We run the city's car parks, market halls and bus yards, and buy by open tender. Night sweeping lacks staff, so we need self-driving, battery-powered vacuum sweepers.

1. 200 machines a year, at no more than €25,000 each.
2. It works among the public without markers or wires in the floor. When someone steps in its way, it stops within 0.5 m from its sweeping speed on wet, level paving.
3. It sweeps at least 2,200 m² an hour, for 6 hours on one charge. It charges from our 48 V, 30 A chargers.
4. It picks up sand, leaves and 66 mm drink cans. It holds at least 25 litres and 20 kg of litter, and 8 litres of fine dust apart from it.
5. Its exhaust air is filtered to class M. It carries 35 litres of water to lay the dust.
6. No container that staff lift out may weigh more than 25 kg when full.
7. It passes doors 1,000 mm wide and shutters left open at 1,200 mm, and fits lifts 1,500 mm deep.
8. At most 250 kg empty, for our vans' tail lifts.
9. It drives and parks on wet ramps of 1:12, and crosses door lips of 5 mm.
10. It works outdoors and in light rain. Its control electronics are sealed to IP54.
11. One person can push a dead machine aside. Two people can change the battery without lifting gear.
12. Staff change brushes and filter on site with hand tools. We tender spares separately, so wearing parts must be available from more than one supplier.

## Design

## What ramps, doors and people demand

I plan for 220 kg empty, plus 35 kg of water and 20 kg of litter: 275 kg. Wet paving is taken at friction 0.4.

The door limits width, and stopping limits speed. At 0.8 m/s, 2,200 m²/h needs 2,200 / (3,600 × 0.8) = 0.76 m of swept width. The hardest ramp case is parking empty, nose downhill, because the braked rear wheels are then lightest.

## Fitting width, water and litter into one body

| Choice | Taken | Alternative | Why it loses |
|---|---|---|---|
| Width | 450 mm roller fed by two 450 mm side brushes | One wide roller | Wheels and walls take 136 mm beyond each roller end; 764 + 272 = 1,036 mm won't pass the door |
| | | 450 mm roller alone | Needs 1.36 m/s, and then 0.83 m to brake |
| Drive | Two hub motors, steering by speed difference | Gearmotors inside the walls | Two 150 mm motors leave 180 of the 480 mm between walls for the bin |
| Tank | Over the roller, 159 mm ahead of the drive axle | Behind the tail | 1,328 + 310 mm exceeds the lift |
| | | Over the castors | Puts no water weight on the drive wheels, against 23 kg here |
| Litter bin | Behind the roller, between the wheels | Ahead of the roller | 20 kg of litter adds 26 kg to the drive wheels here, and about 4 kg there |

The 40 kg battery lies low, just above the castors, and slides out sideways at 111 mm above the floor. That is meant to let two people change it without lifting gear, but puts little weight on the drive wheels.

## Holding a light tail on a wet ramp

The drive wheels carry 36% of the empty machine. With trailing castors 458 mm ahead of the axle and the centre of mass about 0.31 m up (estimate), they hold 0.4 × 0.36 / (1 + 0.4 × 0.31 / 0.458) = 11.3%. A 1:12 ramp is 8.3%. The same grip brakes from 0.8 m/s in 0.8² / (2 × 0.113 × 9.81) = 0.29 m.

Each motor's 25 mm axle is clamped on two flats, 35 mm from the tyre's middle. Climbing fully loaded, 711 N on a wheel gives 25 N m / 1,296 mm³ = 19 MPa. Tripled for shocks and doubled for the notch at the flats (both assumed), that is 115 MPa; C45 yields at about 305 MPa.

| Axis | Needs | Has |
|---|---|---|
| Drive wheel | 275 kg up 8.3% plus 3% rolling: 21 N m each | 30 N m, 60 peak |
| Roller | 30 N on bristles × 0.5 × 0.125 m: 2 N m, plus litter | 7.3 N m through a 3:1 belt |
| Side brush | About 45 N × 0.5 × 0.225 m: 5 N m | 6.5 N m |
| Roller lift | 104 N × 0.157 m: 16 N m without its spring | 62 N m |
| Brush lift | 8 kg at 0.221 m: 17 N m, plus arms | 46 N m |
| Fan | About 0.16 N m (estimate) | 0.23 N m |

## Letting the brushes ride on the floor

Roller and side brushes hang on two welded yokes. Each actuator rod has a slot with 30 mm of free travel, so the actuator only lifts and the yoke follows the ground. A rigid rod would hold the bristles at one height as they wear.

A spring pulls 12 + 0.44 × 126 = 67 N on the roller yoke, which takes 74 N off the roller. About 30 N should remain on the bristles. The roller motor rides on the same yoke, so the belt keeps its length.

Litter goes up over the roller and back into the bin. Between core and tunnel there is 142 − 40 = 102 mm, and over the bin's lip a throat of 75 mm, so a 66 mm can has room.

## Keeping the dust inside

Air leaves the bin behind a baffle, passes the dust box and rises through a class M filter. The 150 mm impeller sits on the clean side. At 5,000 rpm its tips run at π × 0.15 × 83.3 = 39 m/s, for an estimated 1,000 Pa shut off and 300 m³/h. A shaker drops the filter's dust into its own box. A pump mists water over the side brushes.

## Seeing people, and stopping without power

A lidar above the hood finds the way. Four corner scanners, a nose camera and a tail camera watch the space nearby. The protective fields of the scanners and tail camera act on a safety relay, which drops the main contactor and the drivers' enable; spring brakes in the hubs then close. Two stop buttons in series act on the same relay. One is at the tail; from the front that is almost 1.3 m away, so the other sits on the nose. A hand lever behind the charging door opens both brakes, so a dead machine can be pushed.

## Shells and frames at 200 a year

The price rules out large moulds: one for the hood, at an assumed €150,000, would add €750 to each of the first 200. The hood is therefore vacuum-formed. The mass limit allows a mild steel frame, which is cheap to cut and weld.

| Pieces | Material | Process and what it asks |
|---|---|---|
| Hood, turret shells, belt guard | ABS; PC window | Vacuum forming: draft and rounded edges |
| Front skirt | ABS, 4 mm | Cut flat, bent hot |
| Chassis, yokes, hood frame | S235, mostly 2.5–6 mm | Laser, brake, welding; weld nuts where sheet is thin |
| Side panels, dust box, filter box | Steel DC01, 1.5 mm | Laser, folding |
| Litter bin | Aluminium 5052, 1.5 mm | Folded, welded |
| Electronics box | Aluminium 5052, 2–3 mm | Folded, welded tight |
| Axle blocks, housings, hubs, pedestal | Aluminium 6061 | Milled or turned |
| Roller spindles | Steel C45 | Turned, milled |
| Tank | HDPE, 4 mm | Rotomoulded |
| Fan scroll, impeller | PA6-GF30 | Moulded; the motor's flange may reach 97 °C (estimate) |
| Scanner and camera pockets, lamp bezel, nose cap | ABS | Moulded, small tools |
| Flaps; gaskets | Natural rubber; foam | Die-cut |

The bin is aluminium because of the lifting limit: it weighs about 2.7 kg, so 23 kg with 20 kg of litter. In steel of the same thickness it would pass 27 kg.

Brushes, motors, castors, battery, sensors and filter are bought. The roller runs in 6204 bearings on a standard HTD 850-5M-15 belt.

## Wires that move, and hoses kept out of the box

The battery feeds the contactor through a 16 mm² core. Each hub motor has 2.5 mm² cores for 15 A. The charging cable's 6 mm² cores are insulated for 90 °C and carry 40 A. Leads hang in loops at both lifts and cross the hood's hinge between clips. All drivers sit in one box with glands and a lid gasket squeezed from 5 to 3.5 mm. The hoses run forward under the deck, below that box.

## Building it, and getting back in

The chassis is welded and coated first. Then come the roller yoke, side-brush yoke, wheels and castors, filter and fan, electronics box, tank and battery. The hood frame, side panels, skirt, bins, hood skin and turret follow.

For service the hood swings up almost 57° on gas springs. With the machine raised about 0.2 m, two screws free the roller, which drops out between its flaps. Three hold each side brush, and four the filter's hatch.

## Answer to each need

| Need | Verdict |
|---|---|
| 1. Volume, price | Processes suit 200 a year. Price not costed, which must be done before release; the formed hood, steel frame and small moulds serve it, while certified sensors and the larger battery strain it |
| 2. Guidance; stop in 0.5 m | To be tested. Braking takes 0.29 m, leaving 0.26 s for sensing and brakes |
| 3. 2,200 m²/h | To be tested. 2,600 at the full 902 mm; the tilted side brushes must bend to touch that wide |
| 3. 6 h; charging | 4,800 Wh / 800 W = 6.0 h, with no reserve: to be tested. The battery must grow by what measured draw and ageing ask. Ageing to 80% alone takes 4,800 / 0.8 = 6,000 Wh: about 50 kg, and 275 mm high if built alike, where the wall's opening passes 223 mm and 236 mm are free under the water hose. So it must be packed more densely. Fuses carry 80% of their rating for hours: 30 / 0.8 = 37.5 A, so the charging fuse and cable are rated at 40 A. The socket is rated at just 30 A and has to fit the chargers' 30 A plugs: to be tested. The buyer must also say whether the chargers suit LiFePO4 and give the pilot signal that closes the charge relay; that answer isn't in yet |
| 4. Litter, dust | 31 and 9.5 litres: met. Pick-up to be tested |
| 5. Class M, 35 litres | Filter grade met; seals to be tested. The tank holds about 35.4 litres to its top, so moulding scatter could take it below 35: to be tested. It must be enlarged by that scatter |
| 6. 25 kg | Met with 20 kg of litter: 23 kg. Missed if the bin is filled with sand, as 31 litres weigh about 50 kg; staff must empty it sooner, so load cells under the bin must end sweeping at 20 kg of litter. The full dust box is about 18 kg: met |
| 7. Size | Met: 902 wide, 1,088 high, about 1,350 long with the brushes raised |
| 8. 250 kg | 220 kg by estimate, and about 230 with the larger battery: to be weighed. That battery and what is added at the nose lie ahead of the drive wheels, so their share is to be weighed too |
| 9. Ramp | Met by calculation: holds 11.3%. Climbing empty takes 8.3 + 3 = 11.3%, and grip gives 0.4 × (0.36 + 0.083 × 0.31 / 0.458) = 16.6%; friction to be tested. Little grip is left for braking downhill, so it slows to 0.4 m/s there |
| 9. 5 mm lip | Missed from standstill, square on: the castors need about 790 N and dry grip gives 470. It takes lips rolling or aslant, to be tested. Stopped at one, it must back off and take a run-up; that routine isn't in the model yet, and is also to be tested |
| 10. Rain, IP54 | To be tested. The lidar, the nose camera, the stop buttons, the key switch, the headlamp, the light strips and the hub, roller and fan motors have no stated rating; each must be bought with one that suits rain, or be shielded |
| 11. Pushing, battery | Provided for; effort to be tested, with the battery at about 50 kg. It has a handle at its outer end only, and needs another for the second person |
| 12. Service, spares | Changing the filter: met. Missed for the brushes: hand tools undo them, but the machine must be raised, by about 0.2 m for the roller. It needs a hand-cranked stand that lifts it level and locks; its stability has to be worked out. Bearings and belt met; second sources for the slotted roller, the side brushes, the filter and the hub motors' tyres are to be confirmed |

Three more weak spots remain. Steeper car-park ramps are barred. There is no contact edge in front. One along the skirt must act on the safety relay. The edge yields by far less than the 0.29 m of braking, so it only cuts a push short; the protective fields must prevent it. The protective fields still need proof of their safety level. The scanners and tail camera must be types certified for protecting people, which will cost more. Such scanners are about 80 mm high or more and run on 24 V, so the 60 mm slots must grow and a 24 V supply be added.

The model that follows still lacks these changes:

- Release waits for the contact edge, certified sensors, bin weighing, lifting stand, second battery handle, run-up routine, and rain ratings or shields.
- Trials will settle how much the battery and the tank must grow.

design.py (build123d, millimetres) builds the pieces and their assembly, and ends with product, the parts list, where each made piece names the folder of its shop programs. Its other words: bodies: what moves as one, the first standing still; joins: how the copies of a body hold; joints: a tree, each at 0 in the pose drawn; loops: pins that close a linkage; couples: gears, screws, belts and cables; rolls: how it runs on the floor; springs: their two ends; cables: drawn only; order: each copy with the way it comes from, and how far; show: about six seconds of the product at work; along: threaded on before the wire is fixed; yearly: how many are made in a year; spec: the ratings, loads, sizes and flows of such a product; drives: what moves each axis; tools: tool points with their payload. Part 1 of 6:

FILE: design.py
"""Autonomous vacuum sweeper: two side brushes feed a main roller, which throws the litter into a rear bin; a fan draws the dust through a filter.

The robot drives toward -y and its left is +x. The origin lies on the floor under the middle of the rear axle.
Covers, bins, the filter box and the chassis plates are drawn about that origin, the other pieces about their own.
"""
import math
from functools import cache

from build123d import *


# ---- Body in plan
HALF = 361  # half the width
TAIL, TAIL_R = 244, 105  # rear face and rear corners
SEAM_Y, PANEL_GAP = -567, 2  # joint between front skirt and side panels
SKIRT_FLAT, ARC_FLAT = 36, 6  # flats before and between the arcs of the nose
CHEEK_R, CHEEK_TURN, CORNER_R, CORNER_TURN = 2400, 6, 140, 77
SKIRT_T, SKIRT_LOW, PANEL_T, PANEL_LOW = 4, 143, 1.5, 105
SKIRT_SCREW = (-582, 167)

# ---- Light strip: level in front and at the rear, with a ramp between
STRIP_LOW, STRIP_HIGH, STRIP_R = (-769, 329), (-344, 661), (260, 540)
STRIP_H, STRIP_W, STRIP_PROUD, STRIP_GAP = 10, 9, 2, 1

# ---- Hood. Each row is an arch: crown y, crown z, lean of its plane, camber, start of the shoulder, its roundness, its slope, step of the raised centre field
HOOD_ROWS = [
    (285, 712, -40, 6, 335, 33, 1.8, 0),
    (195, 818, -25, 4, 324, 28, 1.9, 3),
    (60, 864, -5, 4, 319, 26, 1.9, 5),
    (-120, 860, 3, 6, 310, 28, 1.8, 6),
    (-299, 836, 10, 8, 306, 31, 1.4, 6),
    (-478, 802, 18, 12, 300, 33, 1.1, 7),
    (-648, 760, 28, 20, 289, 36, 0.9, 8),
    (-797, 698, 42, 26, 278, 40, 0.8, 6),
    (-920, 613, 60, 26, 272, 48, 0.7, 1),
    (-981, 492, 78, 18, 278, 54, 0.7, 0),
    (-996, 372, 88, 16, 286, 60, 0.7, 0),
    (-1010, 260, 90, 15, 308, 60, 0.8, 0),
]
FIELD_HALF, FIELD_SOFT = 215, 32
HOOD_T, CREASE_R, BLEND_R, HOOD_GAP = 3, 9, 12, 1  # the formed wall thins toward its edge, and is drawn even
HOOD_DRAFT = 1  # the upright band leans in to leave its tool
HOOD_FLUSH_Z = 480  # the drafted band is flush with the panels at this height
BOSS_Y, BOSS_R, BOSS_TOP, BOSS_DRAFT = -845, 91, 733, 3
POCKET_Z, POCKET_W, POCKET_FLAT, POCKET_H, POCKET_BACK, CAMERA_Z = 443, 170, 132, 92, -950, 463
LOCK_Z, LOCK_D, LOCK_GRIP = 370, 22, 20.1
LOCK_FLATS = 20  # the lock cannot turn in its double-D hole
CAMERA_SIZE, CAMERA_HOLES = (100, 22, 25), (-22.5, 22.5)
CAMERA_PORT = 18  # passes a USB Type-C plug with its overmould
BOND = 0.2  # glue line behind the covers

# ---- The hood's steel frame, hinged at the tail; places are (y, z)
HOOD_PIVOT, NOTCH_X, NOTCH_AT, SLOT_SAW_D, SLOT_SAW_W = (254, 677), 238, (260, 658), 100, 18  # the tail's notches are cut with a disc
RIB_OUTER = [(160, 825, 150), (40, 854, 400), (-200, 834, 900), (-450, 787, 900), (-698, 712, 600), (-863, 623, 250), (-944, 536, 120), (-960, 440, 20)]
RIB_INNER = [(200, 660, 6), (200, 756, 30), (146, 795, 120), (38, 821, 370), (-196, 798, 860), (-442, 747, 860), (-686, 681, 570), (-844, 597, 220), (-912, 524, 90), (-916, 440, 60)]
CROSS_RIB_YS, HOOD_FOOT_Y, HOOD_FOOT_Z, HOOD_SWITCH_X, LOCK_TONGUE = (-80, 68), -895, 390, 208, (20, 52, -978)
STAY_LOW, STAY_HIGH, STAY_OPEN, STAY_STROKE = (-50, 598), (-405, 778), 685, 300
CLIP_D, CLIP_T, CLIP_W, CLIP_REACH, LUG_CLIP, RIB_CLIP = 14, 1.5, 10, 15, (105, 691), (224, 669)  # the hood's leads hang in a loop between two clips

# ---- A steel rail inside the hood's tail carries stop button, key and tail camera; places are (x, z)
TAIL_Z, TAIL_RAIL_Z, TAIL_SCREWS, TAIL_WASHER = 738, (702, 768), [(x, z) for x in (-233, 233) for z in (720, 755)], (5.3, 15, 2)
STOP_X, KEY_X, BUTTON_BEZEL = 180, 115, 30
NOSE_STOP_AT = (160, -830)  # a second stop button, on the hood's slope beside the nose cap
BUTTON_HOLE, BUTTON_NOTCH, BUTTON_OVER_NOTCH = 22.3, 3.2, 24.1  # IEC 60947-5-1
TAIL_CAMERA_BASE, TAIL_CAMERA_HOLES, TAIL_CAMERA_OUTLET, TAIL_CAMERA_DIP = (92, 44, 4), (-38, 38), (18, 12), 52
SKIN_PLAY = 1.5  # round the screws and fittings that pass the skin, which grows more than its frame
TAIL_WINDOW_Z, TAIL_SAW = (712, 762), (166, TAIL + 15)  # the disc that cuts the window runs this far to each side

# ---- Turret: a leaning teardrop on a plinth that rises toward the rear
TURRET_Y, TURRET_Z, TURRET_TILT, TURRET_R, TURRET_LEAN, TURRET_FLARE = -343, 836, 9, 157, 12, 5
TURRET_TOP, TURRET_BACK, TURRET_SLOPE = 992, -135, 45
WINDOW_HEEL, BASE_GAP = (TURRET_BACK - 32, 868), 0.6  # where the cap meets the base trim
WINDOW_T, WINDOW_TOP, TRIM_T, TRIM_H, TRIM_SCREW_H, TRIM_GAP = 1.5, 971, 3, 16, 8.5, 1.4
TURRET_SEAL_T, CROWN_HOLE, CROWN_SQUEEZE = 2, 125, 1.5  # each foam is squeezed by 30%
CROWN_SEAL_D, CROWN_SEAL_H = 134, 4
LIDAR_Y, LIDAR_Z, LIDAR_D = -392, 1003, 109
TURRET_SCREWS_LOW = [(0, 0), (60, 0), (-60, 0), (85, 198), (-85, 198)]  # angle from the front, run along the flank
TURRET_SCREWS_HIGH, TURRET_SCREW_Z = [(0, 0), (55, 0), (-55, 0), (85, 68), (-85, 68)], 977
DISPLAY_ANGLES, DISPLAY_Z, DISPLAY_INSET, DISPLAY_SIZE, DISPLAY_HOLES = (-92, -46, 0, 46, 92), 917, 17, (88, 100), [(0, -44), (0, 44)]
PLINTH_SCREWS, PLINTH_CABLE = [(-55, -35), (55, -35), (-55, 55), (55, 55)], (0, 30)
MAST_D, MAST_WALL, MAST_TOP, MAST_HOLE, LIDAR_PCD = 30, 2.5, 982, 36, 80
PLINTH = Plane(Location((0, TURRET_Y, TURRET_Z), (TURRET_TILT, 0, 0)))

# ---- Scanner slots and lamp
SLOT_H, FRONT_SLOT_Z, REAR_SLOT_Z = 60, 263, 322
FRONT_SLOT_X, FRONT_SLOT_Y, REAR_SLOT_Y, REAR_SLOT_TURN = 158, -718, 16, 82  # where the slots end
FRONT_SCANNER, REAR_SCANNER = (293, -922, -45), (321, 165, 20)  # x, y, heading
SCANNER_HOLES, POCKET_DRAFT = [(0, -18), (0, 18)], 1
BUMPER_OFF, BUMPER_GAP, SCANNER_SPACER = 42.45, 0.5, 10  # a steel rail lies this far above and below the middle of each front slot
LAMP_Z, LAMP_W, LAMP_H, LAMP_DEEP, LAMP_HOLES = 257, 92, 60, 40, (-25, 25)
BEZEL_W, BEZEL_H = 122, 80

# ---- Doors in the left panel and vents in the right one: y from, y to, z from, z to
DOOR, DOOR_LATCH_Y, DOOR_HINGES, DOOR_AXIS = (-566, -244, 105, 370), -417, (-533, -277), (361, 99)
FLAP_DOOR, FLAP_LATCH_Y, FLAP_HINGES, FLAP_AXIS = (-207, -49, 251, 353), -122, (-168, -76), (364, 250)
HINGE_L, HINGE_HOLES, HINGE_UP, HINGE_IN, HINGE_PAD = 50, (-12, 12), 19, 14, 4
LATCH_CUT, LATCH_DROP, LATCH_TRAVEL = (46, 58), 45, 9  # the drop is from the keeper's edge to the latch's middle
VENT_YS, VENT_Z, VENT_PITCH, VENT_SLOTS, VENT_SLANT = (-293, -366), 124, 9.5, (30, 48, 54, 54, 48, 30), -25

# ---- Running gear
WHEEL_D, WHEEL_W, WHEEL_X, RIM_D = 280, 66, 288, 216
AXLE_D, AXLE_FLATS, AXLE_L = 25, 20, 42
HUB_OUTLET_Y, HUB_OUTLET_H, HUB_LEAD_IN, HUB_BOWDEN_IN = -44, 15, 16, 30  # lead and brake release leave the motor's inner face
RELEASE_Y, RELEASE_PIN, RELEASE_TOP, RELEASE_ARM, RELEASE_HOLES = -174, (20, 20), 42, 72, [(0, -20), (0, 0)]  # the brakes' hand lever, behind the charge door
BLOCK_W, BLOCK_TOP, BLOCK_PINCH, CAP_T = 70, 65, 0.5, 12  # the cap's screws take 6 N m
BLOCK_BOLTS, CAP_BOLTS = [(y, z) for y in (-24, 24) for z in (26, 54)], [(x, y) for x in (12, 31) for y in (-22, 22)]
CASTOR_X, CASTOR_Y, CASTOR_TRAIL, CASTOR_D, CASTOR_TURNS = 300, -510, 52, 76, (0, 22)
CASTOR_AXLE, CASTOR_CROWN = (-CASTOR_TRAIL, CASTOR_D / 2), 89
CASTOR_PLATE, CASTOR_BOLTS, CASTOR_SINK = (80, 105, 4), [(x, y) for x in (-30, 30) for y in (-40, 40)], 18.4  # top plate to EN 12532

# ---- Welded chassis
WALL_X, WALL_T, PLATE_T, TUNNEL_T, THIN_T, LUG_T, BRACKET_T = 240, 4, 3, 2.5, 1.5, 5, 2.5
WALL_OUT = WALL_X + WALL_T
FLOOR_Z, FLOOR_T, FLOOR_HALF, FLOOR_END = 105, 6, 355, -288
BULKHEAD_Y, DECK_Z, DECK_END, DECK_HALF, REAR_Y, TOP_Z = -566, 375, -358, 350, 232, 440
FLOOR_TOP, DECK_TOP, TOP_TOP = FLOOR_Z + FLOOR_T, DECK_Z + PLATE_T, TOP_Z + PLATE_T
TUNNEL_Y, TUNNEL_R, TUNNEL_KNEE, TUNNEL_SLOPE, SILL_Z, WALL_LOW, TRAY_Y = -257, 142, 230, 40, 45, 38, 8
CHEEK_X, GUSSET_Y, GUSSET_GROMMET, LAMP_GROMMET, HOSE_GROMMET = 290, 44, (45, TOP_Z - 40), (0, LAMP_Z - 12), (150, DECK_Z - 22)
GROMMETS = {
    "right brush": (-165, -800), "right nose": (-75, -800), "nose": (-40, -800), "left nose": (40, -800), "left brush": (165, -800),
    "plus": (315, -485), "minus": (315, -455), "charge": (319, -425), "side": (-296, -442),
}
DECK_WINDOWS = [(-196, 196, -556, -383), (-196, -28, -712, -584), (4, 196, -712, -584)]  # under the electronics box
TAB_X, DECK_TABS, TOP_TAB = 337, (-535, -380), 90
RAIL_TOP, RAIL_YS, GUIDE_YS = STRIP_HIGH[1] - STRIP_H / 2, (-155, 135), (-145, 120)
PANEL_BOLTS = [(212, 135), (212, 395)]
# Sheet that is thinner than its screw carries a nut. By thread: the hole, and the nut's width and height
WELD_HOLE, WELD_NUT = {5: 7, 6: 8}, {5: (10, 4), 6: (11, 5)}  # DIN 929
CLINCH_HOLE, CLINCH_NUT = {3: 4.2, 4: 5.4, 5: 6.4}, {3: (6.3, 1.5), 4: (7.9, 2), 5: (8.7, 2)}
FRONT_FLAP_HALF, FRONT_FLAP_Z, REAR_FLAP_Z, SIDE_FLAP_Z, FLAP_T, CLAMP_T, CLAMP_W = 285, 88, 60, 46, 3, 2, 16
CROSS_FLAP_XS, SIDE_FLAP_Y, SIDE_FLAP_L, SIDE_FLAP_US, FLAP_FINGER = (-210, -70, 70, 210), -127, 244, (-110, -50, 50, 110), 40

# ---- Battery
BATTERY, BATTERY_AT, BATTERY_RAIL_H, PEG_D, PEG_HOLE = (520, 269, 220), (24, -429), 28, 12, 14
BATTERY_EARS, BATTERY_PEGS, BATTERY_SOCKETS = [(278, 82), (278, 118)], [(-90, 150), (90, 150)], (130, 175)

# ---- Main roller on its yoke; places on the arms are (y, z) from the pivot
ROLLER_D, ROLLER_L, ROLLER_CORE, ROLLER_LIFT, ROLLER_PRESS = 250, 450, 80, 16.5, -13
ROLLER_PIVOT, ROLLER_AT, TIE_AT, ROLLER_PIN = (-272, 160), (157, -35), (140, 298), (20, 130)
SPRING_PIN, SPRING_RISE, SPRING_WIRE, SPRING_D, SPRING_TURNS, SPRING_POST_D = (20, 172), 40, 1.8, 18, 56, 8  # the spring carries two thirds of the yoke's weight
ARM_X, ARM_T, TIE_D, TIE_WALL = 246, 5, 28, 2.5
BELT_PITCH, BELT_W, BELT_CENTRES, BELT_LEAN, PULLEY_TEETH, PULLEY_X, PULLEY_L = 5, 15, 323.4, 15, (20, 60), 253, 28
MOTOR_BOLTS, GUARD_BOLTS = [(u, v) for u in (-35, 35) for v in (-35, 35)], [(75, 58), (195, -47)]  # along and across the belt
HOUSING_D, HOUSING_L, HOUSING_PILOT, HOUSING_PCD = 70, 18, 40, 60
BEARING_BORE, BEARING_D, BEARING_W = 20, 47, 14  # 6204
DOG_D, DOG_FLATS, DOG_L, DOG_NECK, DOG_TURN = 36, 26, 28, 6, 11
KEYED_D, KEY_W, KEY_L, KEY_DEPTH, KEY_RISE = 15, 5, 20, 3, 2.3  # DIN 6885
BOSS_D, BOSS_BORE, BOSS_L, BOSS_OFF = 22, 14, 18, 1.5  # a pivot has 1 mm of end play
ACTUATOR_SHUT, LUG_DROP, ROLLER_LUG_Y, BRUSH_LUG_Y, EYE_W = 180, 75, -502, -822, 20
FLOAT = 30  # a slot in each actuator's rod lets its yoke ride on the ground; the actuator only lifts

# ---- Side brushes on their yoke
BRUSH_D, BRUSH_X, BRUSH_H, BRUSH_DISC_T, BRUSH_TILT, BRUSH_LIFT, BRUSH_PRESS = 450, 226, 128, 14, 2, 8, -5
BRUSH_PIVOT_Y, BRUSH_REACH, BRUSH_DROP, BRUSH_PIN = -612, 221, 185, (-15, 95)
BRUSH_ARM_W, BRUSH_WEB_Z, CROSS_BAR_D, CROSS_BAR_HALF, CROSS_BAR_THREAD, GEARMOTOR_PCD = 106, -30, 22, 288, 20, 104
HUB_D, HUB_FLANGE, HUB_PCD, HUB_LOW, HUB_HIGH, HUB_FLANGE_T = 36, 88, 66, -11, 24, 10

# ---- Bins, filter and fan
BIN_HALF, BIN_FRONT, BIN_LIP, BIN_TOP, KEEPER_DROP = 234, 17, 362, 416, 20
RUNNER, CARRY_BAR_D, CARRY_BAR_WALL, CARRY_BAR_AT = (20, 205, 5), 20, 2, (130, 398)
AIR_SLOT_Y, AIR_SLOT_W, BAFFLE_Y = 211, 18, 90
DRAWER_HALF, DRAWER_FRONT, DRAWER_END, DRAWER_TOP = 238.5, 14, 200, 553
DRAWER_HANDLE_Z, DRAWER_HANDLE_FOOT, DRAWER_BAR_D, DRAWER_BAR_WALL, DRAWER_BAR_Z = 458, 6, 18, 1.5, 538
SHELF_Z, PARTITION_Z, RIM_Z, BOX_FRONT = 584, 643, 703, 6
SHELF_LIP, FILTER_H, FILTER_SEAL_H, FILTER_LEDGE, FILTER_RAMP = 556, 47, 6, (300, 22, 5), (14, 6)
FILTER_Z = SHELF_Z + PLATE_T + FILTER_LEDGE[2]
FACE_Y, FACE_HALF, GASKET_T, GASKET_W, SPACER_D = 235.5, 243, 5, 9, 8
BIN_FACE, DRAWER_FACE, HATCH_FACE = (44, 430), (432, 566), (568, 664)
HATCH_SCREWS, HANDLE_Z, HANDLE_PITCH = [(x, z) for z in (575, 657) for x in (-135, 135)], 270, 160
RIM_SCREWS = [(-226, 20), (110, 20), (226, 20), (-226, 216), (100, 216), (226, 216), (-180, 20)]
# At 5000 rpm the vanes' tips run at 39 m/s: 1000 Pa when shut off, and 300 m3 an hour through a clean filter
FAN_RPM, FAN_AT, FAN_EYE, IMPELLER_D, SCROLL_H, SCROLL_T, SCROLL_RIB = 5000, (-10, 124), 102, 150, 48, 3, 8
VANES, VANE_OFF, VANE_RUN, VANE_H, VANE_T, VANE_GAP = 11, 47, (17, 56), 28, 2.8, 2  # each vane lies on a line that passes the axis so far off
VOLUTE_START, VOLUTE_SIDE, VOLUTE_R, GUARD_PITCH = 80, 104, 120, 10
SCROLL_MOUTH, MOUTH_LEAN, MOUTH_SIDES = -103, 3, (-202, -52)  # the mould's halves shut on each other at the mouth
EXHAUST, EXHAUST_SEAL_T, EXHAUST_SEAL_W = (144, 42), 12, 9
SCROLL_EARS = {(80, 92): 55, (-72, 90): 135, (82, -190): -55, (-60, -216): -90}  # screw, and the way that its ear points
SCROLL_SCREWS, FAN_BOLTS = list(SCROLL_EARS), [(x, y) for x in (-25, 25) for y in (-25, 25)]
SHAKER_AT, SHAKER_Z, SHAKER_HALF, BUFFER_X, BUFFER_H = (144, 120), 666, 35, 58, 15
BUFFER_D, BUFFER_PLATE, BUFFER_BUSH, BUFFER_THREAD = 15, 1.5, 6.24, 4
BIN_SWITCH_AT, BIN_SWITCH_D, BIN_SWITCH_L, BIN_SWITCH_NUT = (20, 320), 18, 56, 4

# ---- Water
# The tank lies across the robot over the roller, near the drive axle. Its own x points to the robot's front and its y to the left
TANK, TANK_Y, TANK_Z, TANK_T, TANK_SHELF_HALF = (310, 464, 268), -159, 523, 4, 265
TANK_OUTLET, TANK_PROBE, TANK_FILLER, STRAP_X, STRAP_W, STRAP_FOOT = (113, 150), (0, -155), (0, 155), 60, 30, 18
STRAP_GAP, LINER_T = 4, 6
PORT_HOLE, PORT_SHANK, PORT_FLANGE, SEAL_SQUEEZE = 22, 17, 3, 0.55  # rubber bushings take up the tank's scatter
NECK_BORE, NECK_THREAD, NECK_H, NECK_SEAL_T, NECK_SQUEEZE = 60, 70, 22, 2, 0.3
SHELF_BOLTS = [(x, 541) for x in (-200, 0, 200)]
PUMP_WALL_Y, PUMP_LEDGE_Z, NOZZLE_X, NOZZLE_Y, BEZEL_FOOT_X = -925, 185, 110, -948, 35
PUMP_AT, VALVE_AT, PUMP_HOLES, VALVE_HOLES = (-15, 290), (-60, 222), (-35, 35), (-12, 12)
SUCTION_BORE, SUCTION_HOSE, PRESSURE_BORE, PRESSURE_HOSE = 8, 12, 6, 9  # polyurethane hoses 8 x 12 and 6 x 9

# ---- Electronics, in a welded aluminium box with a sloping lid, IP54
ROOF_T, TRAY_HALF, TRAY_BACK, TRAY_FRONT, TRAY_TOP, TRAY_SILL, CASE_T = 5, 242, -352, -735, 762, 500, 2
TRAY_FACE, TRAY_FLOOR, TRAY_OUT, TRAY_BROW = TRAY_BACK - PLATE_T, DECK_TOP + PLATE_T, TRAY_HALF + CASE_T, TRAY_FRONT + TRAY_TOP - TRAY_SILL
LID_SIZE, LID_RIM, LID_GAP = (484, 360), 24, 3.5
LID_SCREWS = [(x, y) for x in (-231, -77, 77, 231) for y in (-169, 169)] + [(-231, 0), (231, 0)]
FOOT_BOLTS = [(x, y) for x in (-210, 210) for y in (-700, -374)]
CONTROLLER, CONTROLLER_AT, CONTROLLER_HOLES, STANDOFF_L, BOARD_T = (130, 100), (-148, 665), [(x, y) for x in (-60, 60) for y in (-45, 45)], 10, 1.6
CONTROLLER_PLUGS = {
    "supply": (-50, -40), "lamp": (-33, -42), "valve": (-18, -42), "brush lift": (0, -42), "can out": (15, -42), "pump": (27, -42), "roller lift": (43, -42),
    "can in": (-46, 42), "shaker": (-24, 42), "display": (0, 42), "strip": (24, 42), "level": (44, 42),
}
DISPLAY_PLUGS = [(-30, -43), (30, -43)]
# Cased units: length, width, height
COMPUTER, ROUTER, SAFETY_RELAY, INERTIAL_UNIT = (150, 120, 55), (90, 60, 25), (75, 90, 62), (40, 36, 16)
TRACTION_DRIVER, MOTOR_DRIVER, CONVERTER, FUSE_BLOCK, CONTACTOR, SPEAKER = (140, 95, 35), (72, 56, 28), (76, 64, 32), (76, 76, 34), (56, 48, 58), (80, 40, 52)
PRECHARGE, CHARGE_RELAY = (60, 40, 30), (64, 44, 40)
COMPUTER_AT, ROUTER_AT, RELAY_AT = (-15, 645), (83, 675), (168, 675)  # x, z on the tray's back
TRACTION_AT, INERTIAL_AT, FUSE_AT, CONTACTOR_AT, SPEAKER_AT = (-28, -468), (-38, -655), (63, -490), (128, -490), (-322, -350)
PRECHARGE_AT, CHARGE_RELAY_AT = (104, -655), (176, -430)
DRIVERS_AT, CONVERTERS_AT = [(165, -655), (-165, -655), (-110, -490), (-185, -490)], [(35, -655), (-95, -655)]

# ---- Cables, by their outside diameters, and their ways out of the box
CORE = {2.5: 3.8, 4: 4.5, 6: 5.5, 16: 8}  # single cores by mm2: 2.5 for 15 A, 4 for 25 A, 6 for 30 A, 16 for 80 A
CHARGE_CABLE = 12  # 2 x 6 mm2 with thin insulation for 90 degrees, and pilot, for 40 A
HUB_CABLE = 12  # 3 x 2.5 mm2 for 15 A, with encoder and brake cores
ROLLER_CABLE, MOTOR_CABLE = 10, 8  # 3 x 1.5 mm2 for 400 W, and 3 x 0.75 mm2 for brushes and fan, with Hall cores
# Each thick cable has a gland: wall, place on it, cable
GLANDS = {
    "left wheel": ("left", (-473, 510), HUB_CABLE), "right wheel": ("right", (-473, 510), HUB_CABLE), "socket": ("left", (-425, 510), CHARGE_CABLE), "charge": ("left", (-425, 465), CHARGE_CABLE),
    "roller": ("back", (90, 450), ROLLER_CABLE), "plus": ("left", (-485, 468), CORE[16]), "minus": ("left", (-455, 425), CORE[16]), "fan": ("right", (-490, 445), MOTOR_CABLE),
    "left brush": ("front", (DRIVERS_AT[0][0], 450), MOTOR_CABLE), "right brush": ("front", (DRIVERS_AT[1][0], 450), MOTOR_CABLE),
}
GLAND_THREAD, GLAND_SIZE, GLAND_NUT, GLAND_SHANK = {12: 20, 10: 16, 8: 16}, {20: (25, 27), 16: (19, 23)}, {20: (26, 6), 16: (22, 5)}, 8  # EN 62444: thread by cable; width and height by thread
BREATHER_AT, BREATHER_THREAD = (-600, 445), 16
# The thin leads pass through three entry frames, from the rear forward or from the right to the left
ENTRY_LEADS = {
    "left": {"battery": 4, "release": 4, "bin": 4, "left rear data": 4, "left rear field": 3, "wake": 4, "key": 5, "stop": 5, "tail field": 3, "tail data": 5},
    "right": {"roller lift": 5, "speaker": 4, "level": 4, "right rear data": 4, "right rear field": 3, "strip": 4, "shaker": 4, "antenna": 4, "display": 4, "camera": 5, "lidar": 6},
    "front": {"right front field": 3, "right front data": 4, "pump": 5, "valve": 4, "lamp": 4, "brush lift": 5, "left front data": 4, "left front field": 3, "hood": 4},
}
ENTRY_AT, ENTRY_FRAME, ENTRY_CUT, ENTRY_HOLES, ENTRY_FIRST, ENTRY_PITCH = {"left": (-496, 585), "right": (-496, 585), "front": (0, 470)}, (172, 36, 15), (134, 22), (-77, 77), -60, 12


# ---------------------------------------------------------------- features that many pieces share
CUT, KEEP, ASIDE = Mode.SUBTRACT, Mode.INTERSECT, Mode.PRIVATE
LOW = (Align.CENTER, Align.CENTER, Align.MIN)
SIDES = (1, -1)
PLANES = {"x": Plane.YZ, "y": Plane.XZ, "z": Plane.XY}


def sin(a):
    return math.sin(math.radians(a))


def cos(a):
    return math.cos(math.radians(a))


def tan(a):
    return math.tan(math.radians(a))


def across(axis, at):
    """The sketch plane square to an axis; its coordinates are the two other axes in their order."""
    return PLANES[axis].offset(-at if axis == "y" else at)


def toward(point, way):
    """A place whose z points that way."""
    return Plane(point, z_dir=way).location


def outline(*corners):
    """A sketch through corners (u, v) or (u, v, radius)."""
    with BuildSketch() as shape:
        points = [c[:2] for c in corners]
        turning = sum(a[0] * b[1] - a[1] * b[0] for a, b in zip(points, points[1:] + points[:1]))
        Polygon(*(points if turning > 0 else points[::-1]), align=None)
        for c in corners:
            if len(c) > 2:
                fillet(shape.vertices().sort_by_distance((c[0], c[1], 0))[0], c[2])
    return shape.sketch


def window(u0, u1, v0, v1, r=0):
    return outline(*[(u, v, r) if r else (u, v) for u, v in ((u0, v0), (u1, v0), (u1, v1), (u0, v1))])


def rounded(w, h, r):
    return window(-w / 2, w / 2, -h / 2, h / 2, r)


def pad(sketch, axis, a, b, mode=Mode.ADD, draft=0):
    """Extrudes a sketch from a to b along an axis; with draft it narrows toward b."""
    return extrude(across(axis, a) * sketch, abs(b - a), dir=[math.copysign(axis == k, b - a) for k in "xyz"], taper=draft, mode=mode)


def block(x0, x1, y0, y1, z0, z1, mode=Mode.ADD, r=0):
    return pad(window(x0, x1, y0, y1, r), "z", z0, z1, mode)


def rods(d, axis, a, b, spots=((0, 0),), mode=Mode.ADD):
    with BuildSketch() as circles:
        with Locations(*spots):
            Circle(d / 2)
    return pad(circles.sketch, axis, a, b, mode)


def holes(d, axis, a, b, spots=((0, 0),)):
    return rods(d, axis, a, b, spots, CUT)


def pierced(blank, wanted):
    """A moulding with the holes that are drilled through its wall, listed as diameter and places."""
    with BuildPart() as piece:
        add(blank)
        for d, places in wanted:
            with Locations(*places):
                Cylinder(d / 2, 12, mode=CUT)
    return piece.part


def turned(*corners, mode=Mode.ADD):
    """Revolves corners (r, z) about z."""
    return revolve(Plane.XZ * outline(*corners), Axis.Z, mode=mode)


def grid(us, vs):
    return [(u, v) for u in us for v in vs]


def ring(d, count, start=0, centre=(0, 0)):
    return [(centre[0] + d / 2 * cos(start + k * 360 / count), centre[1] + d / 2 * sin(start + k * 360 / count)) for k in range(count)]


def folded(t, *path):
    """The section of a bent sheet that lies to the left of a path; inside radii are t unless a corner gives its own."""
    points = [Vector(*p[:2]) for p in path]
    ways = [(b - a).normalized() for a, b in zip(points, points[1:])]
    near, far = [], []
    for k, p in enumerate(points):
        a, b = ways[max(k - 1, 0)], ways[min(k, len(ways) - 1)]
        q = p + Vector(-a.Y - b.Y, a.X + b.X) * (t / (1 + a.dot(b)))
        r, turn = path[k][2] if len(path[k]) > 2 else t, a.cross(b).Z
        near.append((p.X, p.Y, r + t * (turn > 0)) if abs(turn) > 1e-6 else (p.X, p.Y))
        far.append((q.X, q.Y, r + t * (turn < 0)) if abs(turn) > 1e-6 else (q.X, q.Y))
    return outline(*near, *far[::-1])


# ---------------------------------------------------------------- the body's master shapes
def nose_arcs(flats=True):
    """Centre, radius, first and last heading of the three arcs of the left half of the nose. Without flats the arcs grow until they meet."""
    point, heading, arcs = Vector(HALF, SEAM_Y - SKIRT_FLAT), 0, []
    for r, turn in ((CHEEK_R, CHEEK_TURN), (CORNER_R, CORNER_TURN), (None, 90 - CHEEK_TURN - CORNER_TURN)):
        r = r + (not flats) * ARC_FLAT / 2 / tan(turn / 2) if r else point.X / cos(heading)
        centre = point - Vector(cos(heading), -sin(heading)) * r
        arcs.append((centre, r, heading, heading + turn))
        heading += turn
        point = centre + Vector(cos(heading), -sin(heading)) * r - Vector(sin(heading), cos(heading)) * ARC_FLAT * flats
    return arcs


NOSE_ARCS = nose_arcs()
NOSE = NOSE_ARCS[2][0].Y - NOSE_ARCS[2][1]


@cache
def plan(inset, flats=True):
    """The body seen from above."""
    left = [[Vector(HALF - TAIL_R, TAIL - TAIL_R) + Vector(cos(a), sin(a)) * (TAIL_R - inset) for a in (90, 45, 0)]]
    left += [[c + Vector(cos(h), -sin(h)) * (r - inset) for h in (a, (a + b) / 2, b)] for c, r, a, b in nose_arcs(flats)]
    right = [[Vector(-p.X, p.Y) for p in arc] for arc in left]
    arcs = right[:-1] + [[right[-1][0], left[-1][2], left[-1][0]]] + [arc[::-1] for arc in left[-2::-1]]
    with BuildSketch() as shape:
        with BuildLine():
            for arc, following in zip(arcs, arcs[1:] + arcs[:1]):
                ThreePointArc(*arc)
                if (following[0] - arc[2]).length > 1:
                    Line(arc[2], following[0])
        make_face()
    return shape.sketch


def under_strip(rise):
    """Side view of all that lies under a line parallel to the middle of the light strip."""
    (y0, z0), (y1, z1) = STRIP_LOW, STRIP_HIGH
    shift = rise * math.tan(math.atan2(z1 - z0, y1 - y0) / 2)
    return outline((-1100, 0), (400, 0), (400, z1 + rise), (y1 - shift, z1 + rise, STRIP_R[1] + rise), (y0 - shift, z0 + rise, STRIP_R[0] - rise), (-1100, z0 + rise))


@cache
def dome(inset):
    """The hood's top surface, or one parallel to it inside."""
    if inset:
        skin = dome(0)
        points = [[skin.position_at(u / 30, v / 60) - skin.normal_at(u / 30, v / 60) * inset for u in range(31)] for v in range(61)]
    else:
        points = []
        for y, z, lean, camber, start, soft, slope, step in HOOD_ROWS:
            drops = {}
            for x in range(-375, 376, 25):
                shoulder, past = (math.hypot(x - start, soft) + math.hypot(x + start, soft)) / 2 - math.hypot(start, soft), (abs(x) - FIELD_HALF) / FIELD_SOFT
                drops[x] = camber * (x / HALF) ** 2 + slope * shoulder + step * past * math.exp(-past**2 / 2)
            points.append([(x, y + d * sin(lean), z - d * cos(lean)) for x, d in drops.items()])
    face = Face.make_surface_from_array_of_points(points, tol=0.02, min_deg=3, max_deg=3)
    return face if face.normal_at(0.5, 0.5).Z > 0 else -face


def teardrop(r, length=300):
    """The turret seen from above, about the centre of its round front."""
    x, y = r * cos(TURRET_FLARE), -r * sin(TURRET_FLARE)
    end = x + (length - y) * tan(TURRET_FLARE)
    with BuildSketch() as shape:
        with BuildLine():
            ThreePointArc((-x, y), (0, -r), (x, y))
            Polyline((x, y), (end, length), (-end, length), (-x, y))
        make_face()
    return shape.sketch


@cache
def hood_body(inset):
    """The hood as a solid: drafted band, dome, nose boss and the turret's plinth."""
    foot, flare = 300, 40
    with BuildPart() as boss:
        r = BOSS_R - inset * (1 / cos(BOSS_DRAFT) - tan(BOSS_DRAFT))
        turned((0, 540), (r + (BOSS_TOP - inset - 540) * tan(BOSS_DRAFT), 540), (r, BOSS_TOP - inset, CREASE_R - inset), (0, BOSS_TOP - inset))
    with BuildPart() as plinth:
        for depth in (inset, 40):
            grow = 8 + depth * tan(flare) - inset / cos(flare)
            with BuildSketch(PLINTH.offset(-depth)) as level:
                add(teardrop(TURRET_R + grow + 3, TURRET_BACK - TURRET_Y + grow + 10).moved(Location((0, -4))))
                fillet(level.vertices().group_by(Axis.Y)[-1], grow + 6)
        loft(ruled=True)
        fillet(plinth.faces().sort_by(Axis(PLINTH.origin, PLINTH.z_dir))[-1].edges(), CREASE_R - inset)
    with BuildPart() as body:
        extrude(across("z", foot) * plan(inset - (HOOD_FLUSH_Z - foot) * tan(HOOD_DRAFT), flats=False), 600, taper=HOOD_DRAFT)
        split(bisect_by=dome(inset), keep=Keep.BOTTOM)
        fillet(body.faces().filter_by(GeomType.BSPLINE)[0].edges(), CREASE_R - inset)
        add(boss.part.rotate(Axis.Z, 90).moved(Location((0, BOSS_Y, 0))))
        add(plinth.part)
        top = max(body.faces(), key=lambda f: len(f.inner_wires()))
        fillet([e for foot_line in top.inner_wires() for e in foot_line.edges()], BLEND_R + inset)
    return body.part


@cache
def turret_body(inset, below=0):
    """The turret as a solid; inset 0 is the outside of its window."""
    foot = 760
    top, back = TURRET_TOP - inset, TURRET_BACK - inset / sin(TURRET_SLOPE)
    heel = TURRET_Z + (TURRET_BACK - TURRET_Y) * tan(TURRET_TILT)
    with BuildPart() as body:
        base = teardrop(TURRET_R + (TURRET_Z - foot) * tan(TURRET_LEAN) - inset / cos(TURRET_LEAN), 420)
        extrude(Plane((0, TURRET_Y, foot)) * base, 260, taper=TURRET_LEAN)
        pad(outline((-600, foot), (back + (heel - foot) / tan(TURRET_SLOPE), foot), (back - (top - heel) / tan(TURRET_SLOPE), top, 90 - inset), (-600, top)), "x", -300, 300, KEEP)
        if inset < 6:
            crown = [f for f in body.faces() if f.normal_at().Z > 0.6]
            fillet([e for f in crown for e in f.edges() if e.center().Z > foot + 1 and abs((e % 0.5).X) < 0.99 or e.center().Y < TURRET_Y], 7 - inset)
        split(bisect_by=PLINTH.offset(-below))
    return body.part


def window_view():
    """Side view of the glass that the white cap leaves free."""
    y, z = WINDOW_HEEL
    return outline((-600, 760), (y + z - 760, 760), (y + z - WINDOW_TOP, WINDOW_TOP, 110), (-600, WINDOW_TOP))


def barrel(w, flat, h, r):
    """The camera pocket's outline: level above and below, bowed at the sides."""
    with BuildSketch() as shape:
        with BuildLine():
            for s in SIDES:
                Line((-s * flat / 2, -s * h / 2), (s * flat / 2, -s * h / 2))
                ThreePointArc((s * flat / 2, -s * h / 2), (s * w / 2, 0), (s * flat / 2, s * h / 2))
        make_face()
        fillet(shape.vertices(), r)
    return shape.sketch


def turret_spot(angle, run=0, z=None, inset=0):
    """A place on the turret's wall with z outward and y up the wall; without z it lies in the middle of the base trim."""
    out, along = Vector(sin(angle), -cos(angle)), Vector(cos(angle), sin(angle))
    level = z or TURRET_Z
    for _ in range(8):
        point = Vector(0, TURRET_Y, level) + out * (TURRET_R - (level - TURRET_Z) * tan(TURRET_LEAN)) + along * math.copysign(run, angle)
        level = z or plinth_z(point.Y, -TRIM_SCREW_H)
    normal = out * cos(TURRET_LEAN) + Vector(0, 0, sin(TURRET_LEAN))
    return Plane(point - normal * inset, x_dir=along, z_dir=normal).location


def plinth_z(y, below=0):
    return TURRET_Z + (y - TURRET_Y) * tan(TURRET_TILT) - below / cos(TURRET_TILT)


def lock_place():
    point, normal = dome(0).find_intersection_points(Axis((0, NOSE - 50, LOCK_Z), (0, 1, 0)))[0]
    return Plane((0, point.Y, point.Z), x_dir=(1, 0, 0), z_dir=(0, normal.Y, normal.Z)).location


def nose_stop_place():
    """The nose's stop button lies square to the hood's skin."""
    return toward(*dome(0).find_intersection_points(Axis((*NOSE_STOP_AT, 900), (0, 0, -1)))[0])


def button_place(x, z=TAIL_Z):
    """A place on the hood's tail."""
    return Plane((x, TAIL - (z - HOOD_FLUSH_Z) * tan(HOOD_DRAFT), z), x_dir=(-1, 0, 0), z_dir=(0, cos(HOOD_DRAFT), sin(HOOD_DRAFT))).location


LOW_SPOTS, HIGH_SPOTS = [turret_spot(*s) for s in TURRET_SCREWS_LOW], [turret_spot(*s, TURRET_SCREW_Z) for s in TURRET_SCREWS_HIGH]
DISPLAYS = [turret_spot(angle, 0, DISPLAY_Z, DISPLAY_INSET) for angle in DISPLAY_ANGLES]
LIDAR_SCREWS = ring(LIDAR_PCD, 3, 90)


def slot_end(tip, way, length, grow):
    """A scanner slot seen square to the wall: a long band that narrows to a round tip over `length`."""
    h = SLOT_H / 2
    small = h * (h / length) ** 0.75
    large = ((length - small) ** 2 + h**2 - small**2) / (2 * (h - small))
    meet = Vector(way * (small - length), large - h) * ((small + grow) / (large - small)) + Vector(tip + way * small, 0)
    full, far = tip + way * length, tip + way * (length + 400)
    with BuildSketch() as shape:
        with BuildLine():
            ThreePointArc(meet, (tip - way * grow, 0), (meet.X, -meet.Y))
            for s in SIDES:
                TangentArc((full, s * (h + grow)), (meet.X, s * meet.Y), tangent=(-way, 0))
            Polyline((full, h + grow), (far, h + grow), (far, -h - grow), (full, -h - grow))
        make_face()
    return shape.sketch


@cache
def front_slot(grow, deep=0):
    """The room of the left front scanner slot, about its own height."""
    x, y = FRONT_SCANNER[:2]
    with BuildPart() as room:
        back = outline((FRONT_SLOT_X - 25, NOSE - 60), (HALF + 60, NOSE - 60), (HALF + 60, FRONT_SLOT_Y + 77), (HALF - 14 - deep, FRONT_SLOT_Y + 3 - deep), (HALF - 15 - deep, FRONT_SLOT_Y - 12), (x - 21 - deep * 0.85, y + 21 + deep * 0.65, 60), (FRONT_SLOT_X + 10, NOSE + 19 + deep), (FRONT_SLOT_X - 25, NOSE + 13 + deep))
        pad(back, "z", -SLOT_H, SLOT_H)
        extrude(Plane((HALF, FRONT_SLOT_Y, 0), x_dir=(sin(4), cos(4), 0), z_dir=(cos(4), -sin(4), 0)) * slot_end(0, -1, 110, grow), 400, both=True, mode=KEEP)
        extrude(Plane((FRONT_SLOT_X, NOSE, 0), x_dir=(cos(6), sin(6), 0), z_dir=(sin(6), -cos(6), 0)) * slot_end(0, 1, 48, grow), 400, both=True, mode=KEEP)
    return room.part


@cache
def rear_slot(grow, deep=0):
    """The room of the left rear scanner slot, about its own height."""
    centre, ray = Vector(HALF - TAIL_R - min(grow, 10), TAIL - TAIL_R), Vector(cos(REAR_SLOT_TURN), sin(REAR_SLOT_TURN))
    near, far = centre + ray * 60, centre + ray * 160
    with BuildPart() as room:
        pad(outline((HALF + 60, REAR_SLOT_Y - 25), (HALF + 60, far.Y), (far.X, far.Y), (near.X, near.Y, 30), (HALF - 12 - deep, REAR_SLOT_Y + 12), (HALF - 8 - deep, REAR_SLOT_Y - 25)), "z", -SLOT_H, SLOT_H)
        pad(slot_end(REAR_SLOT_Y, 1, 85, grow), "x", 200, 450, KEEP)
    return room.part


def oval(w, h):
    with BuildSketch() as shape:
        SlotOverall(w, h)
    return shape.sketch


def pocket_mouth(grow=0):
    return Pos(0, POCKET_Z) * barrel(POCKET_W + 2 * grow, POCKET_FLAT + grow, POCKET_H + 2 * grow, 15 + grow)


# ---------------------------------------------------------------- covers
def make_hood():
    with BuildPart() as hood:
        add(hood_body(0))
        add(hood_body(HOOD_T), mode=CUT)
        pad(under_strip(STRIP_H / 2 + HOOD_GAP), "x", -400, 400, CUT)
        for opening in (pocket_mouth(), lock_hole()):
            pad(opening, "y", NOSE - 20, POCKET_BACK, CUT)
        holes(MAST_HOLE, "z", TURRET_Z - 40, TURRET_Z + 10, [(0, LIDAR_Y)])
        for s in SIDES:  # a notch for each hinge
            holes(SLOT_SAW_D, "x", s * NOTCH_X, s * (NOTCH_X + SLOT_SAW_W), [NOTCH_AT])
        with BuildSketch(across("z", TAIL_WINDOW_Z[0])):  # the window round the exhaust, tail camera, key and stop button, which seat on the rail behind
            with Locations((0, TAIL_SAW[1])):
                SlotCenterToCenter(2 * TAIL_SAW[0], SLOT_SAW_D)
        extrude(amount=TAIL_WINDOW_Z[1] - TAIL_WINDOW_Z[0], mode=CUT)
        extrude(Plane(nose_stop_place()) * window(-BUTTON_NOTCH / 2, BUTTON_NOTCH / 2, 0, BUTTON_OVER_NOTCH - BUTTON_HOLE / 2), 6, both=True, mode=CUT)  # keeps the nose's stop button from turning
    return pierced(hood.part, hood_holes())


def lock_hole():
    with BuildSketch() as hole:
        with Locations((0, (lock_place() * Pos(0, 0, -HOOD_T / 2)).position.Z)):
            Circle(LOCK_D / 2 + 0.5)
            Rectangle(LOCK_FLATS + 0.2, 2 * LOCK_D, mode=KEEP)
        fillet(hole.vertices(), 3.5)
    return hole.sketch


def hood_holes():
    on_plinth = [PLINTH.location * Pos(*spot) for spot in (PLINTH_CABLE, *PLINTH_SCREWS)]
    return [(5 + 2 * SKIN_PLAY, [button_place(*spot) for spot in TAIL_SCREWS]), (16, [on_plinth[0], Pos(0, BOSS_Y, BOSS_TOP)]), (6.5, on_plinth[1:]), (BUTTON_HOLE, [nose_stop_place()])]


CAP_R, CAP_RISE, CAP_RING, CAP_GAP = BOSS_R - 6, 17, 60, 0.3


def cap_section(inset):
    r, rim = CAP_R - inset, 3 - 0.7 * inset
    with BuildSketch(Plane.XZ) as section:
        with BuildLine():
            TangentArc((4, CAP_RISE - inset), (r - 0.2, rim), tangent=(1, 0))
            Polyline((r - 0.2, rim), (r, 0), (0, 0), (0, CAP_RISE - inset), (4, CAP_RISE - inset))
        make_face()
    return section.sketch


def make_nose_cap():
    """Covers the antenna. Its ring stands on the hood's boss and keeps a glue line under its rim."""
    with BuildPart() as cap:
        revolve(cap_section(0), Axis.Z)
        revolve(cap_section(3), Axis.Z, mode=CUT)
        turned((CAP_RING - 1, 9), (CAP_RING + 1, 9), (CAP_RING + 0.8, -CAP_GAP), (CAP_RING - 0.8, -CAP_GAP))
    return cap.part


CAMERA_SEAT = POCKET_BACK + CAMERA_SIZE[2] - 1
CAMERA_LEAD = toward((0, CAMERA_SEAT - 11, CAMERA_Z - CAMERA_SIZE[1] / 2 - 4), (0, 0, -1))


def camera_funnel(grow):
    w, h, _ = CAMERA_SIZE
    with BuildPart() as funnel:
        back = Pos(0, CAMERA_Z) * barrel(w + 14 + 2 * grow, w - 6 + grow, h + 8 + 2 * grow, 5 + grow)
        loft([across("y", NOSE - 10) * pocket_mouth(grow + 0.6), across("y", NOSE + 26 + 0.7 * grow) * pocket_mouth(grow - 0.6), across("y", POCKET_BACK + 0.7 * grow) * back], ruled=True)
        pad(Pos(0, CAMERA_Z) * oval(w + 1.6 + 2 * grow, h + 1.6 + 2 * grow), "y", POCKET_BACK - 1, CAMERA_SEAT + grow, draft=1)
    return funnel.part


def camera_pocket_blank():
    with BuildPart() as pocket:
        pad(pocket_mouth(12), "y", NOSE - 10, POCKET_BACK)
        split(bisect_by=dome(HOOD_T + 2.7), keep=Keep.TOP)
        add(camera_funnel(3))
        add(camera_funnel(0), mode=CUT)
        split(bisect_by=dome(HOOD_T + BOND), keep=Keep.BOTTOM)
        holes(3.4, "y", CAMERA_SEAT - 1, CAMERA_SEAT + 4, grid(CAMERA_HOLES, [CAMERA_Z]))
    return pocket.part


def make_camera_pocket():
    return pierced(camera_pocket_blank(), [(CAMERA_PORT, [CAMERA_LEAD])])


def make_front_skirt():
    with BuildPart() as skirt:
        pad(plan(0), "z", SKIRT_LOW, 600)
        pad(plan(SKIRT_T), "z", SKIRT_LOW, 600, CUT)
        block(-400, 400, SEAM_Y - PANEL_GAP / 2, 400, 0, 700, CUT)
        pad(under_strip(-STRIP_H / 2), "x", -400, 400, KEEP)
        for turn in (0, 180):
            add(Pos(0, 0, FRONT_SLOT_Z) * Rot(0, turn, 0) * front_slot(0), mode=CUT)
        pad(Pos(0, LAMP_Z) * oval(BEZEL_W, BEZEL_H), "y", NOSE - 5, NOSE + 20, CUT)
        holes(5.5, "x", -400, 400, [SKIRT_SCREW])
    return skirt.part


def pocket_seats(x, y, heading):
    """Ceiling and floor of a scanner's pocket, at the scanner; they open toward its heading."""
    return [Pos(x, y) * Rot(0, 0, heading) * Rot(turn, 0, 0) * Pos(0, 0, SLOT_H / 2 - 0.6) * Rot(0, -POCKET_DRAFT, 0) for turn in (0, 180)]


def pocket_room(slot, scanner, grow):
    with BuildPart() as room:
        add(slot(grow, grow))
        for seat in pocket_seats(*scanner):
            split(bisect_by=Plane(seat).offset(grow), keep=Keep.BOTTOM)
    return room.part


def pocket_blank(slot, wall, scanner):
    """A cup behind a slot, alike above and below, so that it serves both sides."""
    with BuildPart() as pocket:
        add(pocket_room(slot, scanner, 12))
        pad(plan(wall + BOND + 2.5), "z", -SLOT_H, SLOT_H, CUT)
        add(pocket_room(slot, scanner, 3))
        pad(plan(wall + BOND), "z", -SLOT_H, SLOT_H, KEEP)
        add(pocket_room(slot, scanner, 0), mode=CUT)
    return pocket.part


def pocket_holes(scanner):
    """For the scanner's screws and lead; those in the floor drain the pocket."""
    return [(d, [seat * Pos(x, y, 3) for seat in pocket_seats(*scanner) for x, y in spots]) for d, spots in ((3.4, SCANNER_HOLES), (10, [(0, 0)]))]


def make_front_slot_pocket():
    return pierced(pocket_blank(front_slot, SKIRT_T, FRONT_SCANNER), pocket_holes(FRONT_SCANNER))


def make_rear_slot_pocket():
    return pierced(pocket_blank(rear_slot, PANEL_T, REAR_SCANNER), pocket_holes(REAR_SCANNER))


BEZEL_FOOT_T = 3
BEZEL_SCREWS = [toward((s * BEZEL_FOOT_X, NOZZLE_Y, PUMP_LEDGE_Z - BEZEL_FOOT_T), (0, 0, -1)) for s in SIDES]


def lamp_recess(grow):
    at, w, h = Pos(0, LAMP_Z), LAMP_W + 2.4 + 2 * grow, LAMP_H + 2.4 + 2 * grow
    with BuildPart() as recess:
        loft([across("y", NOSE + SKIRT_T + 0.3 * grow) * at * oval(BEZEL_W + 2 * grow, BEZEL_H + 2 * grow), across("y", NOSE + 14 + 0.3 * grow) * at * oval(w, h)])
        pad(at * oval(w, h), "y", NOSE + 14 + 0.3 * grow, NOSE + LAMP_DEEP + grow, draft=2)
    return recess.part


def lamp_bezel_blank():
    """The lamp's recess; its foot steadies the middle of the skirt."""
    tip, under = NOZZLE_Y + 10, PUMP_LEDGE_Z - BEZEL_FOOT_T
    with BuildPart() as bezel:
        pad(window(-75, 75, PUMP_LEDGE_Z - 10, LAMP_Z + 52, 8), "y", NOSE, NOSE + 12, draft=3)
        pad(plan(SKIRT_T + BOND + 3), "z", SKIRT_LOW, DECK_Z, CUT)
        add(lamp_recess(3))
        loft([across("y", NOSE) * window(-52, 52, under - 1, PUMP_LEDGE_Z), across("y", tip) * window(-48, 48, under + 0.3, PUMP_LEDGE_Z)])
        pad(plan(SKIRT_T + BOND), "z", SKIRT_LOW, DECK_Z, KEEP)
        add(lamp_recess(0), mode=CUT)
        holes(4.5, "y", NOSE, tip, grid(LAMP_HOLES, [LAMP_Z]))
        holes(12, "y", NOSE, tip, [(0, LAMP_Z)])
    return bezel.part


def make_lamp_bezel():
    return pierced(lamp_bezel_blank(), [(6, BEZEL_SCREWS)])

@cache
def side_panel():
    """What both side panels share, as the left one."""
    with BuildPart() as panel:
        pad(folded(PANEL_T, (HALF, SEAM_Y + PANEL_GAP / 2), (HALF, TAIL, TAIL_R - PANEL_T), (WALL_OUT, TAIL), (WALL_OUT, TAIL - 48)), "z", PANEL_LOW, 700)
        pad(under_strip(-STRIP_H / 2), "x", 0, 400, KEEP)
        add(Pos(0, 0, REAR_SLOT_Z) * rear_slot(0), mode=CUT)
        holes(CLINCH_HOLE[5], "x", WALL_X, WALL_OUT + 3, PANEL_BOLTS)
    return panel.part


def make_left_panel():
    with BuildPart() as panel:
        add(side_panel())
        for y0, y1, z0, z1 in (DOOR, FLAP_DOOR):
            pad(window(y0 - PANEL_GAP, y1 + PANEL_GAP, z0 - PANEL_GAP, z1 + PANEL_GAP, PANEL_GAP), "x", HALF - 5, HALF + 1, CUT)
    return panel.part


def make_right_panel():
    with BuildPart() as panel:
        add(mirror(side_panel(), Plane.YZ, mode=ASIDE))
        with BuildSketch(across("x", -HALF)):
            for k, long in enumerate(VENT_SLOTS):
                with Locations(*grid(VENT_YS, [VENT_Z + k * VENT_PITCH])):
                    SlotOverall(long, 4, rotation=VENT_SLANT)
        extrude(amount=PANEL_T, mode=CUT)
    return panel.part


def latch_cut(u, z):
    return window(u - LATCH_CUT[0] / 2, u + LATCH_CUT[0] / 2, z - LATCH_CUT[1] / 2, z + LATCH_CUT[1] / 2, 2)


DOOR_LATCH_Z, FLAP_LATCH_Z = DOOR[3] + PANEL_GAP - LATCH_DROP, FLAP_DOOR[3] + PANEL_GAP - LATCH_DROP
BIN_LATCH_Z, DRAWER_LATCH_Z = TOP_Z - KEEPER_DROP - LATCH_DROP, SHELF_LIP - LATCH_DROP
SOCKET_AT = (HALF - 52, FLAP_LATCH_Y, FLAP_LATCH_Z)


def make_battery_door():
    with BuildPart() as door:
        pad(window(*DOOR, 2), "x", HALF - PANEL_T, HALF)
        pad(latch_cut(DOOR_LATCH_Y, DOOR_LATCH_Z), "x", HALF - PANEL_T, HALF, CUT)
        holes(4.5, "x", HALF - PANEL_T, HALF, [(y + u, DOOR_AXIS[1] + HINGE_UP) for y, u in grid(DOOR_HINGES, HINGE_HOLES)])
    return door.part


def make_charge_door():
    with BuildPart() as door:
        pad(window(*FLAP_DOOR, 2), "x", HALF - PANEL_T, HALF)
        pad(latch_cut(FLAP_LATCH_Y, FLAP_LATCH_Z), "x", HALF - PANEL_T, HALF, CUT)
    return door.part


def make_door_stop():
    with BuildPart() as stop:
        pad(window(-12, 16, 0, 225, 3), "x", -THIN_T, 0)
    return stop.part


def make_socket_bracket():
    """Carries the charging socket and the brakes' hand lever; the charge door shuts against its flanges."""
    x, y, z = SOCKET_AT
    inner, y0, y1 = HALF - PANEL_T, FLAP_DOOR[0] + 10, FLAP_DOOR[1] - 10
    with BuildPart() as bracket:
        pad(folded(BRACKET_T, (inner, y0 - 30), (inner, y0), (x, y0), (x, y1), (inner, y1), (inner, y1 + 30)), "z", z - 32, z + 32)
        holes(24.3, "x", x - 3, x + 1, [(y, z)])
        holes(4.5, "x", x - 3, x + 1, [(RELEASE_Y + u, z + v) for u, v in RELEASE_HOLES])
    return bracket.part


def make_panel_tab():
    """Spot-welded inside a side panel; its origin is its screw hole."""
    reach = HALF - PANEL_T - TAB_X
    with BuildPart() as tab:
        pad(folded(CLAMP_T, (-12, 0), (reach, 0), (reach, 28)), "y", -18, 18)
        holes(6.6, "z", 0, CLAMP_T)
    return tab.part


def make_panel_rail():
    """Stiffens a side panel's upper edge, carries the light strip and passes a push on to the filter box."""
    (front, back), outer, inner = RAIL_YS, HALF - PANEL_T, WALL_X + THIN_T + 1
    with BuildPart() as rail:
        pad(outline((outer, front), (outer, back), (inner, back, 5), (inner, 15, 10), (outer - 35, -70, 40), (outer - 35, front, 5)), "z", -PLATE_T / 2, PLATE_T / 2)
        block(inner + 22, TAB_X + 10, 35, TOP_TAB + 16, -PLATE_T, PLATE_T, CUT, r=8)  # lets the driver through to the tab
    return rail.part


def make_hood_guide():
    """Stands on the rail inside the hood's edge; its slope leads the hood on."""
    x = HALF + STRIP_PROUD - STRIP_W - 0.5
    with BuildPart() as guide:
        pad(outline((x - 26, 0), (x, 0), (x, 24, 10), (x - 9, 42, 3), (x - 17, 42, 3)), "y", -PLATE_T / 2, PLATE_T / 2)
    return guide.part


def light_strip(x0, x1, y0, y1):
    """Each dark cover carries its own length, so that it comes off alone."""
    with BuildPart() as strip:
        pad(plan(-STRIP_PROUD), "z", 300, 700)
        pad(plan(STRIP_W - STRIP_PROUD), "z", 300, 700, CUT)
        pad(under_strip(STRIP_H / 2), "x", -400, 400, KEEP)
        pad(under_strip(-STRIP_H / 2), "x", -400, 400, CUT)
        block(x0, x1, y0, y1, 0, 700, KEEP)
    return strip.part


def make_front_light_strip():
    return light_strip(-400, 400, NOSE - 20, SEAM_Y - STRIP_GAP / 2)


def make_left_light_strip():
    return light_strip(NOTCH_X + SLOT_SAW_W + 1, 400, SEAM_Y + STRIP_GAP / 2, 400)


def make_right_light_strip():
    return light_strip(-400, -NOTCH_X - SLOT_SAW_W - 1, SEAM_Y + STRIP_GAP / 2, 400)


# ---------------------------------------------------------------- turret
CROWN = PLINTH.to_local_coords(Vector(0, LIDAR_Y, TURRET_TOP - WINDOW_T / 2))
LOW_SCREWS, HIGH_SCREWS = [[spot * Pos(0, 0, TRIM_T) for spot in spots] for spots in (LOW_SPOTS, HIGH_SPOTS)]
WINDOW_HOLES, BASE_HOLES = [[(d, [PLINTH.location.inverse() * place for place in places])] for d, places in ((3.6, LOW_SPOTS + HIGH_SPOTS), (3.4, LOW_SCREWS[:3]))]
CAP_HOLES, CAP_TAIL_Z = [(3.4, LOW_SCREWS[3:] + HIGH_SCREWS)], plinth_z(TURRET_BACK + 3, -TRIM_GAP)


def make_turret_window():
    """A smoked cup, drawn standing on its rim. It goes on and off over the lidar."""
    with BuildPart() as cup:
        with Locations(PLINTH.location.inverse()):
            add(turret_body(0, -TRIM_GAP))
            add(turret_body(WINDOW_T, 5), mode=CUT)
        holes(CROWN_HOLE, "z", CROWN.Z - 14, CROWN.Z + 14, [(0, CROWN.Y)])
    return pierced(cup.part, WINDOW_HOLES)


def make_turret_cap():
    with BuildPart() as cap:
        add(turret_body(-TRIM_T, -TRIM_GAP))
        add(turret_body(-BOND, 5), mode=CUT)
        pad(window_view(), "x", -300, 300, CUT)
        block(-300, 300, TURRET_BACK - 4, 0, TURRET_Z, CAP_TAIL_Z, CUT)
        holes(CROWN_HOLE, "z", TURRET_TOP - 1, TURRET_TOP + TRIM_T + 1, [(0, LIDAR_Y)])
    return pierced(cap.part, CAP_HOLES)


def make_turret_base():
    """The trim band, drawn standing on its rim."""
    with BuildPart() as base:
        add(turret_body(-TRIM_T, -TRIM_GAP))
        add(turret_body(-BOND, 5), mode=CUT)
        split(bisect_by=PLINTH.offset(TRIM_H), keep=Keep.BOTTOM)
        pad(Pos(-BASE_GAP, 0) * window_view(), "x", -300, 300, KEEP)
    return pierced(PLINTH.location.inverse() * base.part, BASE_HOLES)


def make_turret_seal():
    """Foam tape under the rims of the window and its trim."""
    with BuildPart() as seal:
        add(turret_body(-TRIM_T))
        add(turret_body(WINDOW_T, 5), mode=CUT)
        split(bisect_by=PLINTH.offset(TURRET_SEAL_T), keep=Keep.BOTTOM)
    return seal.part
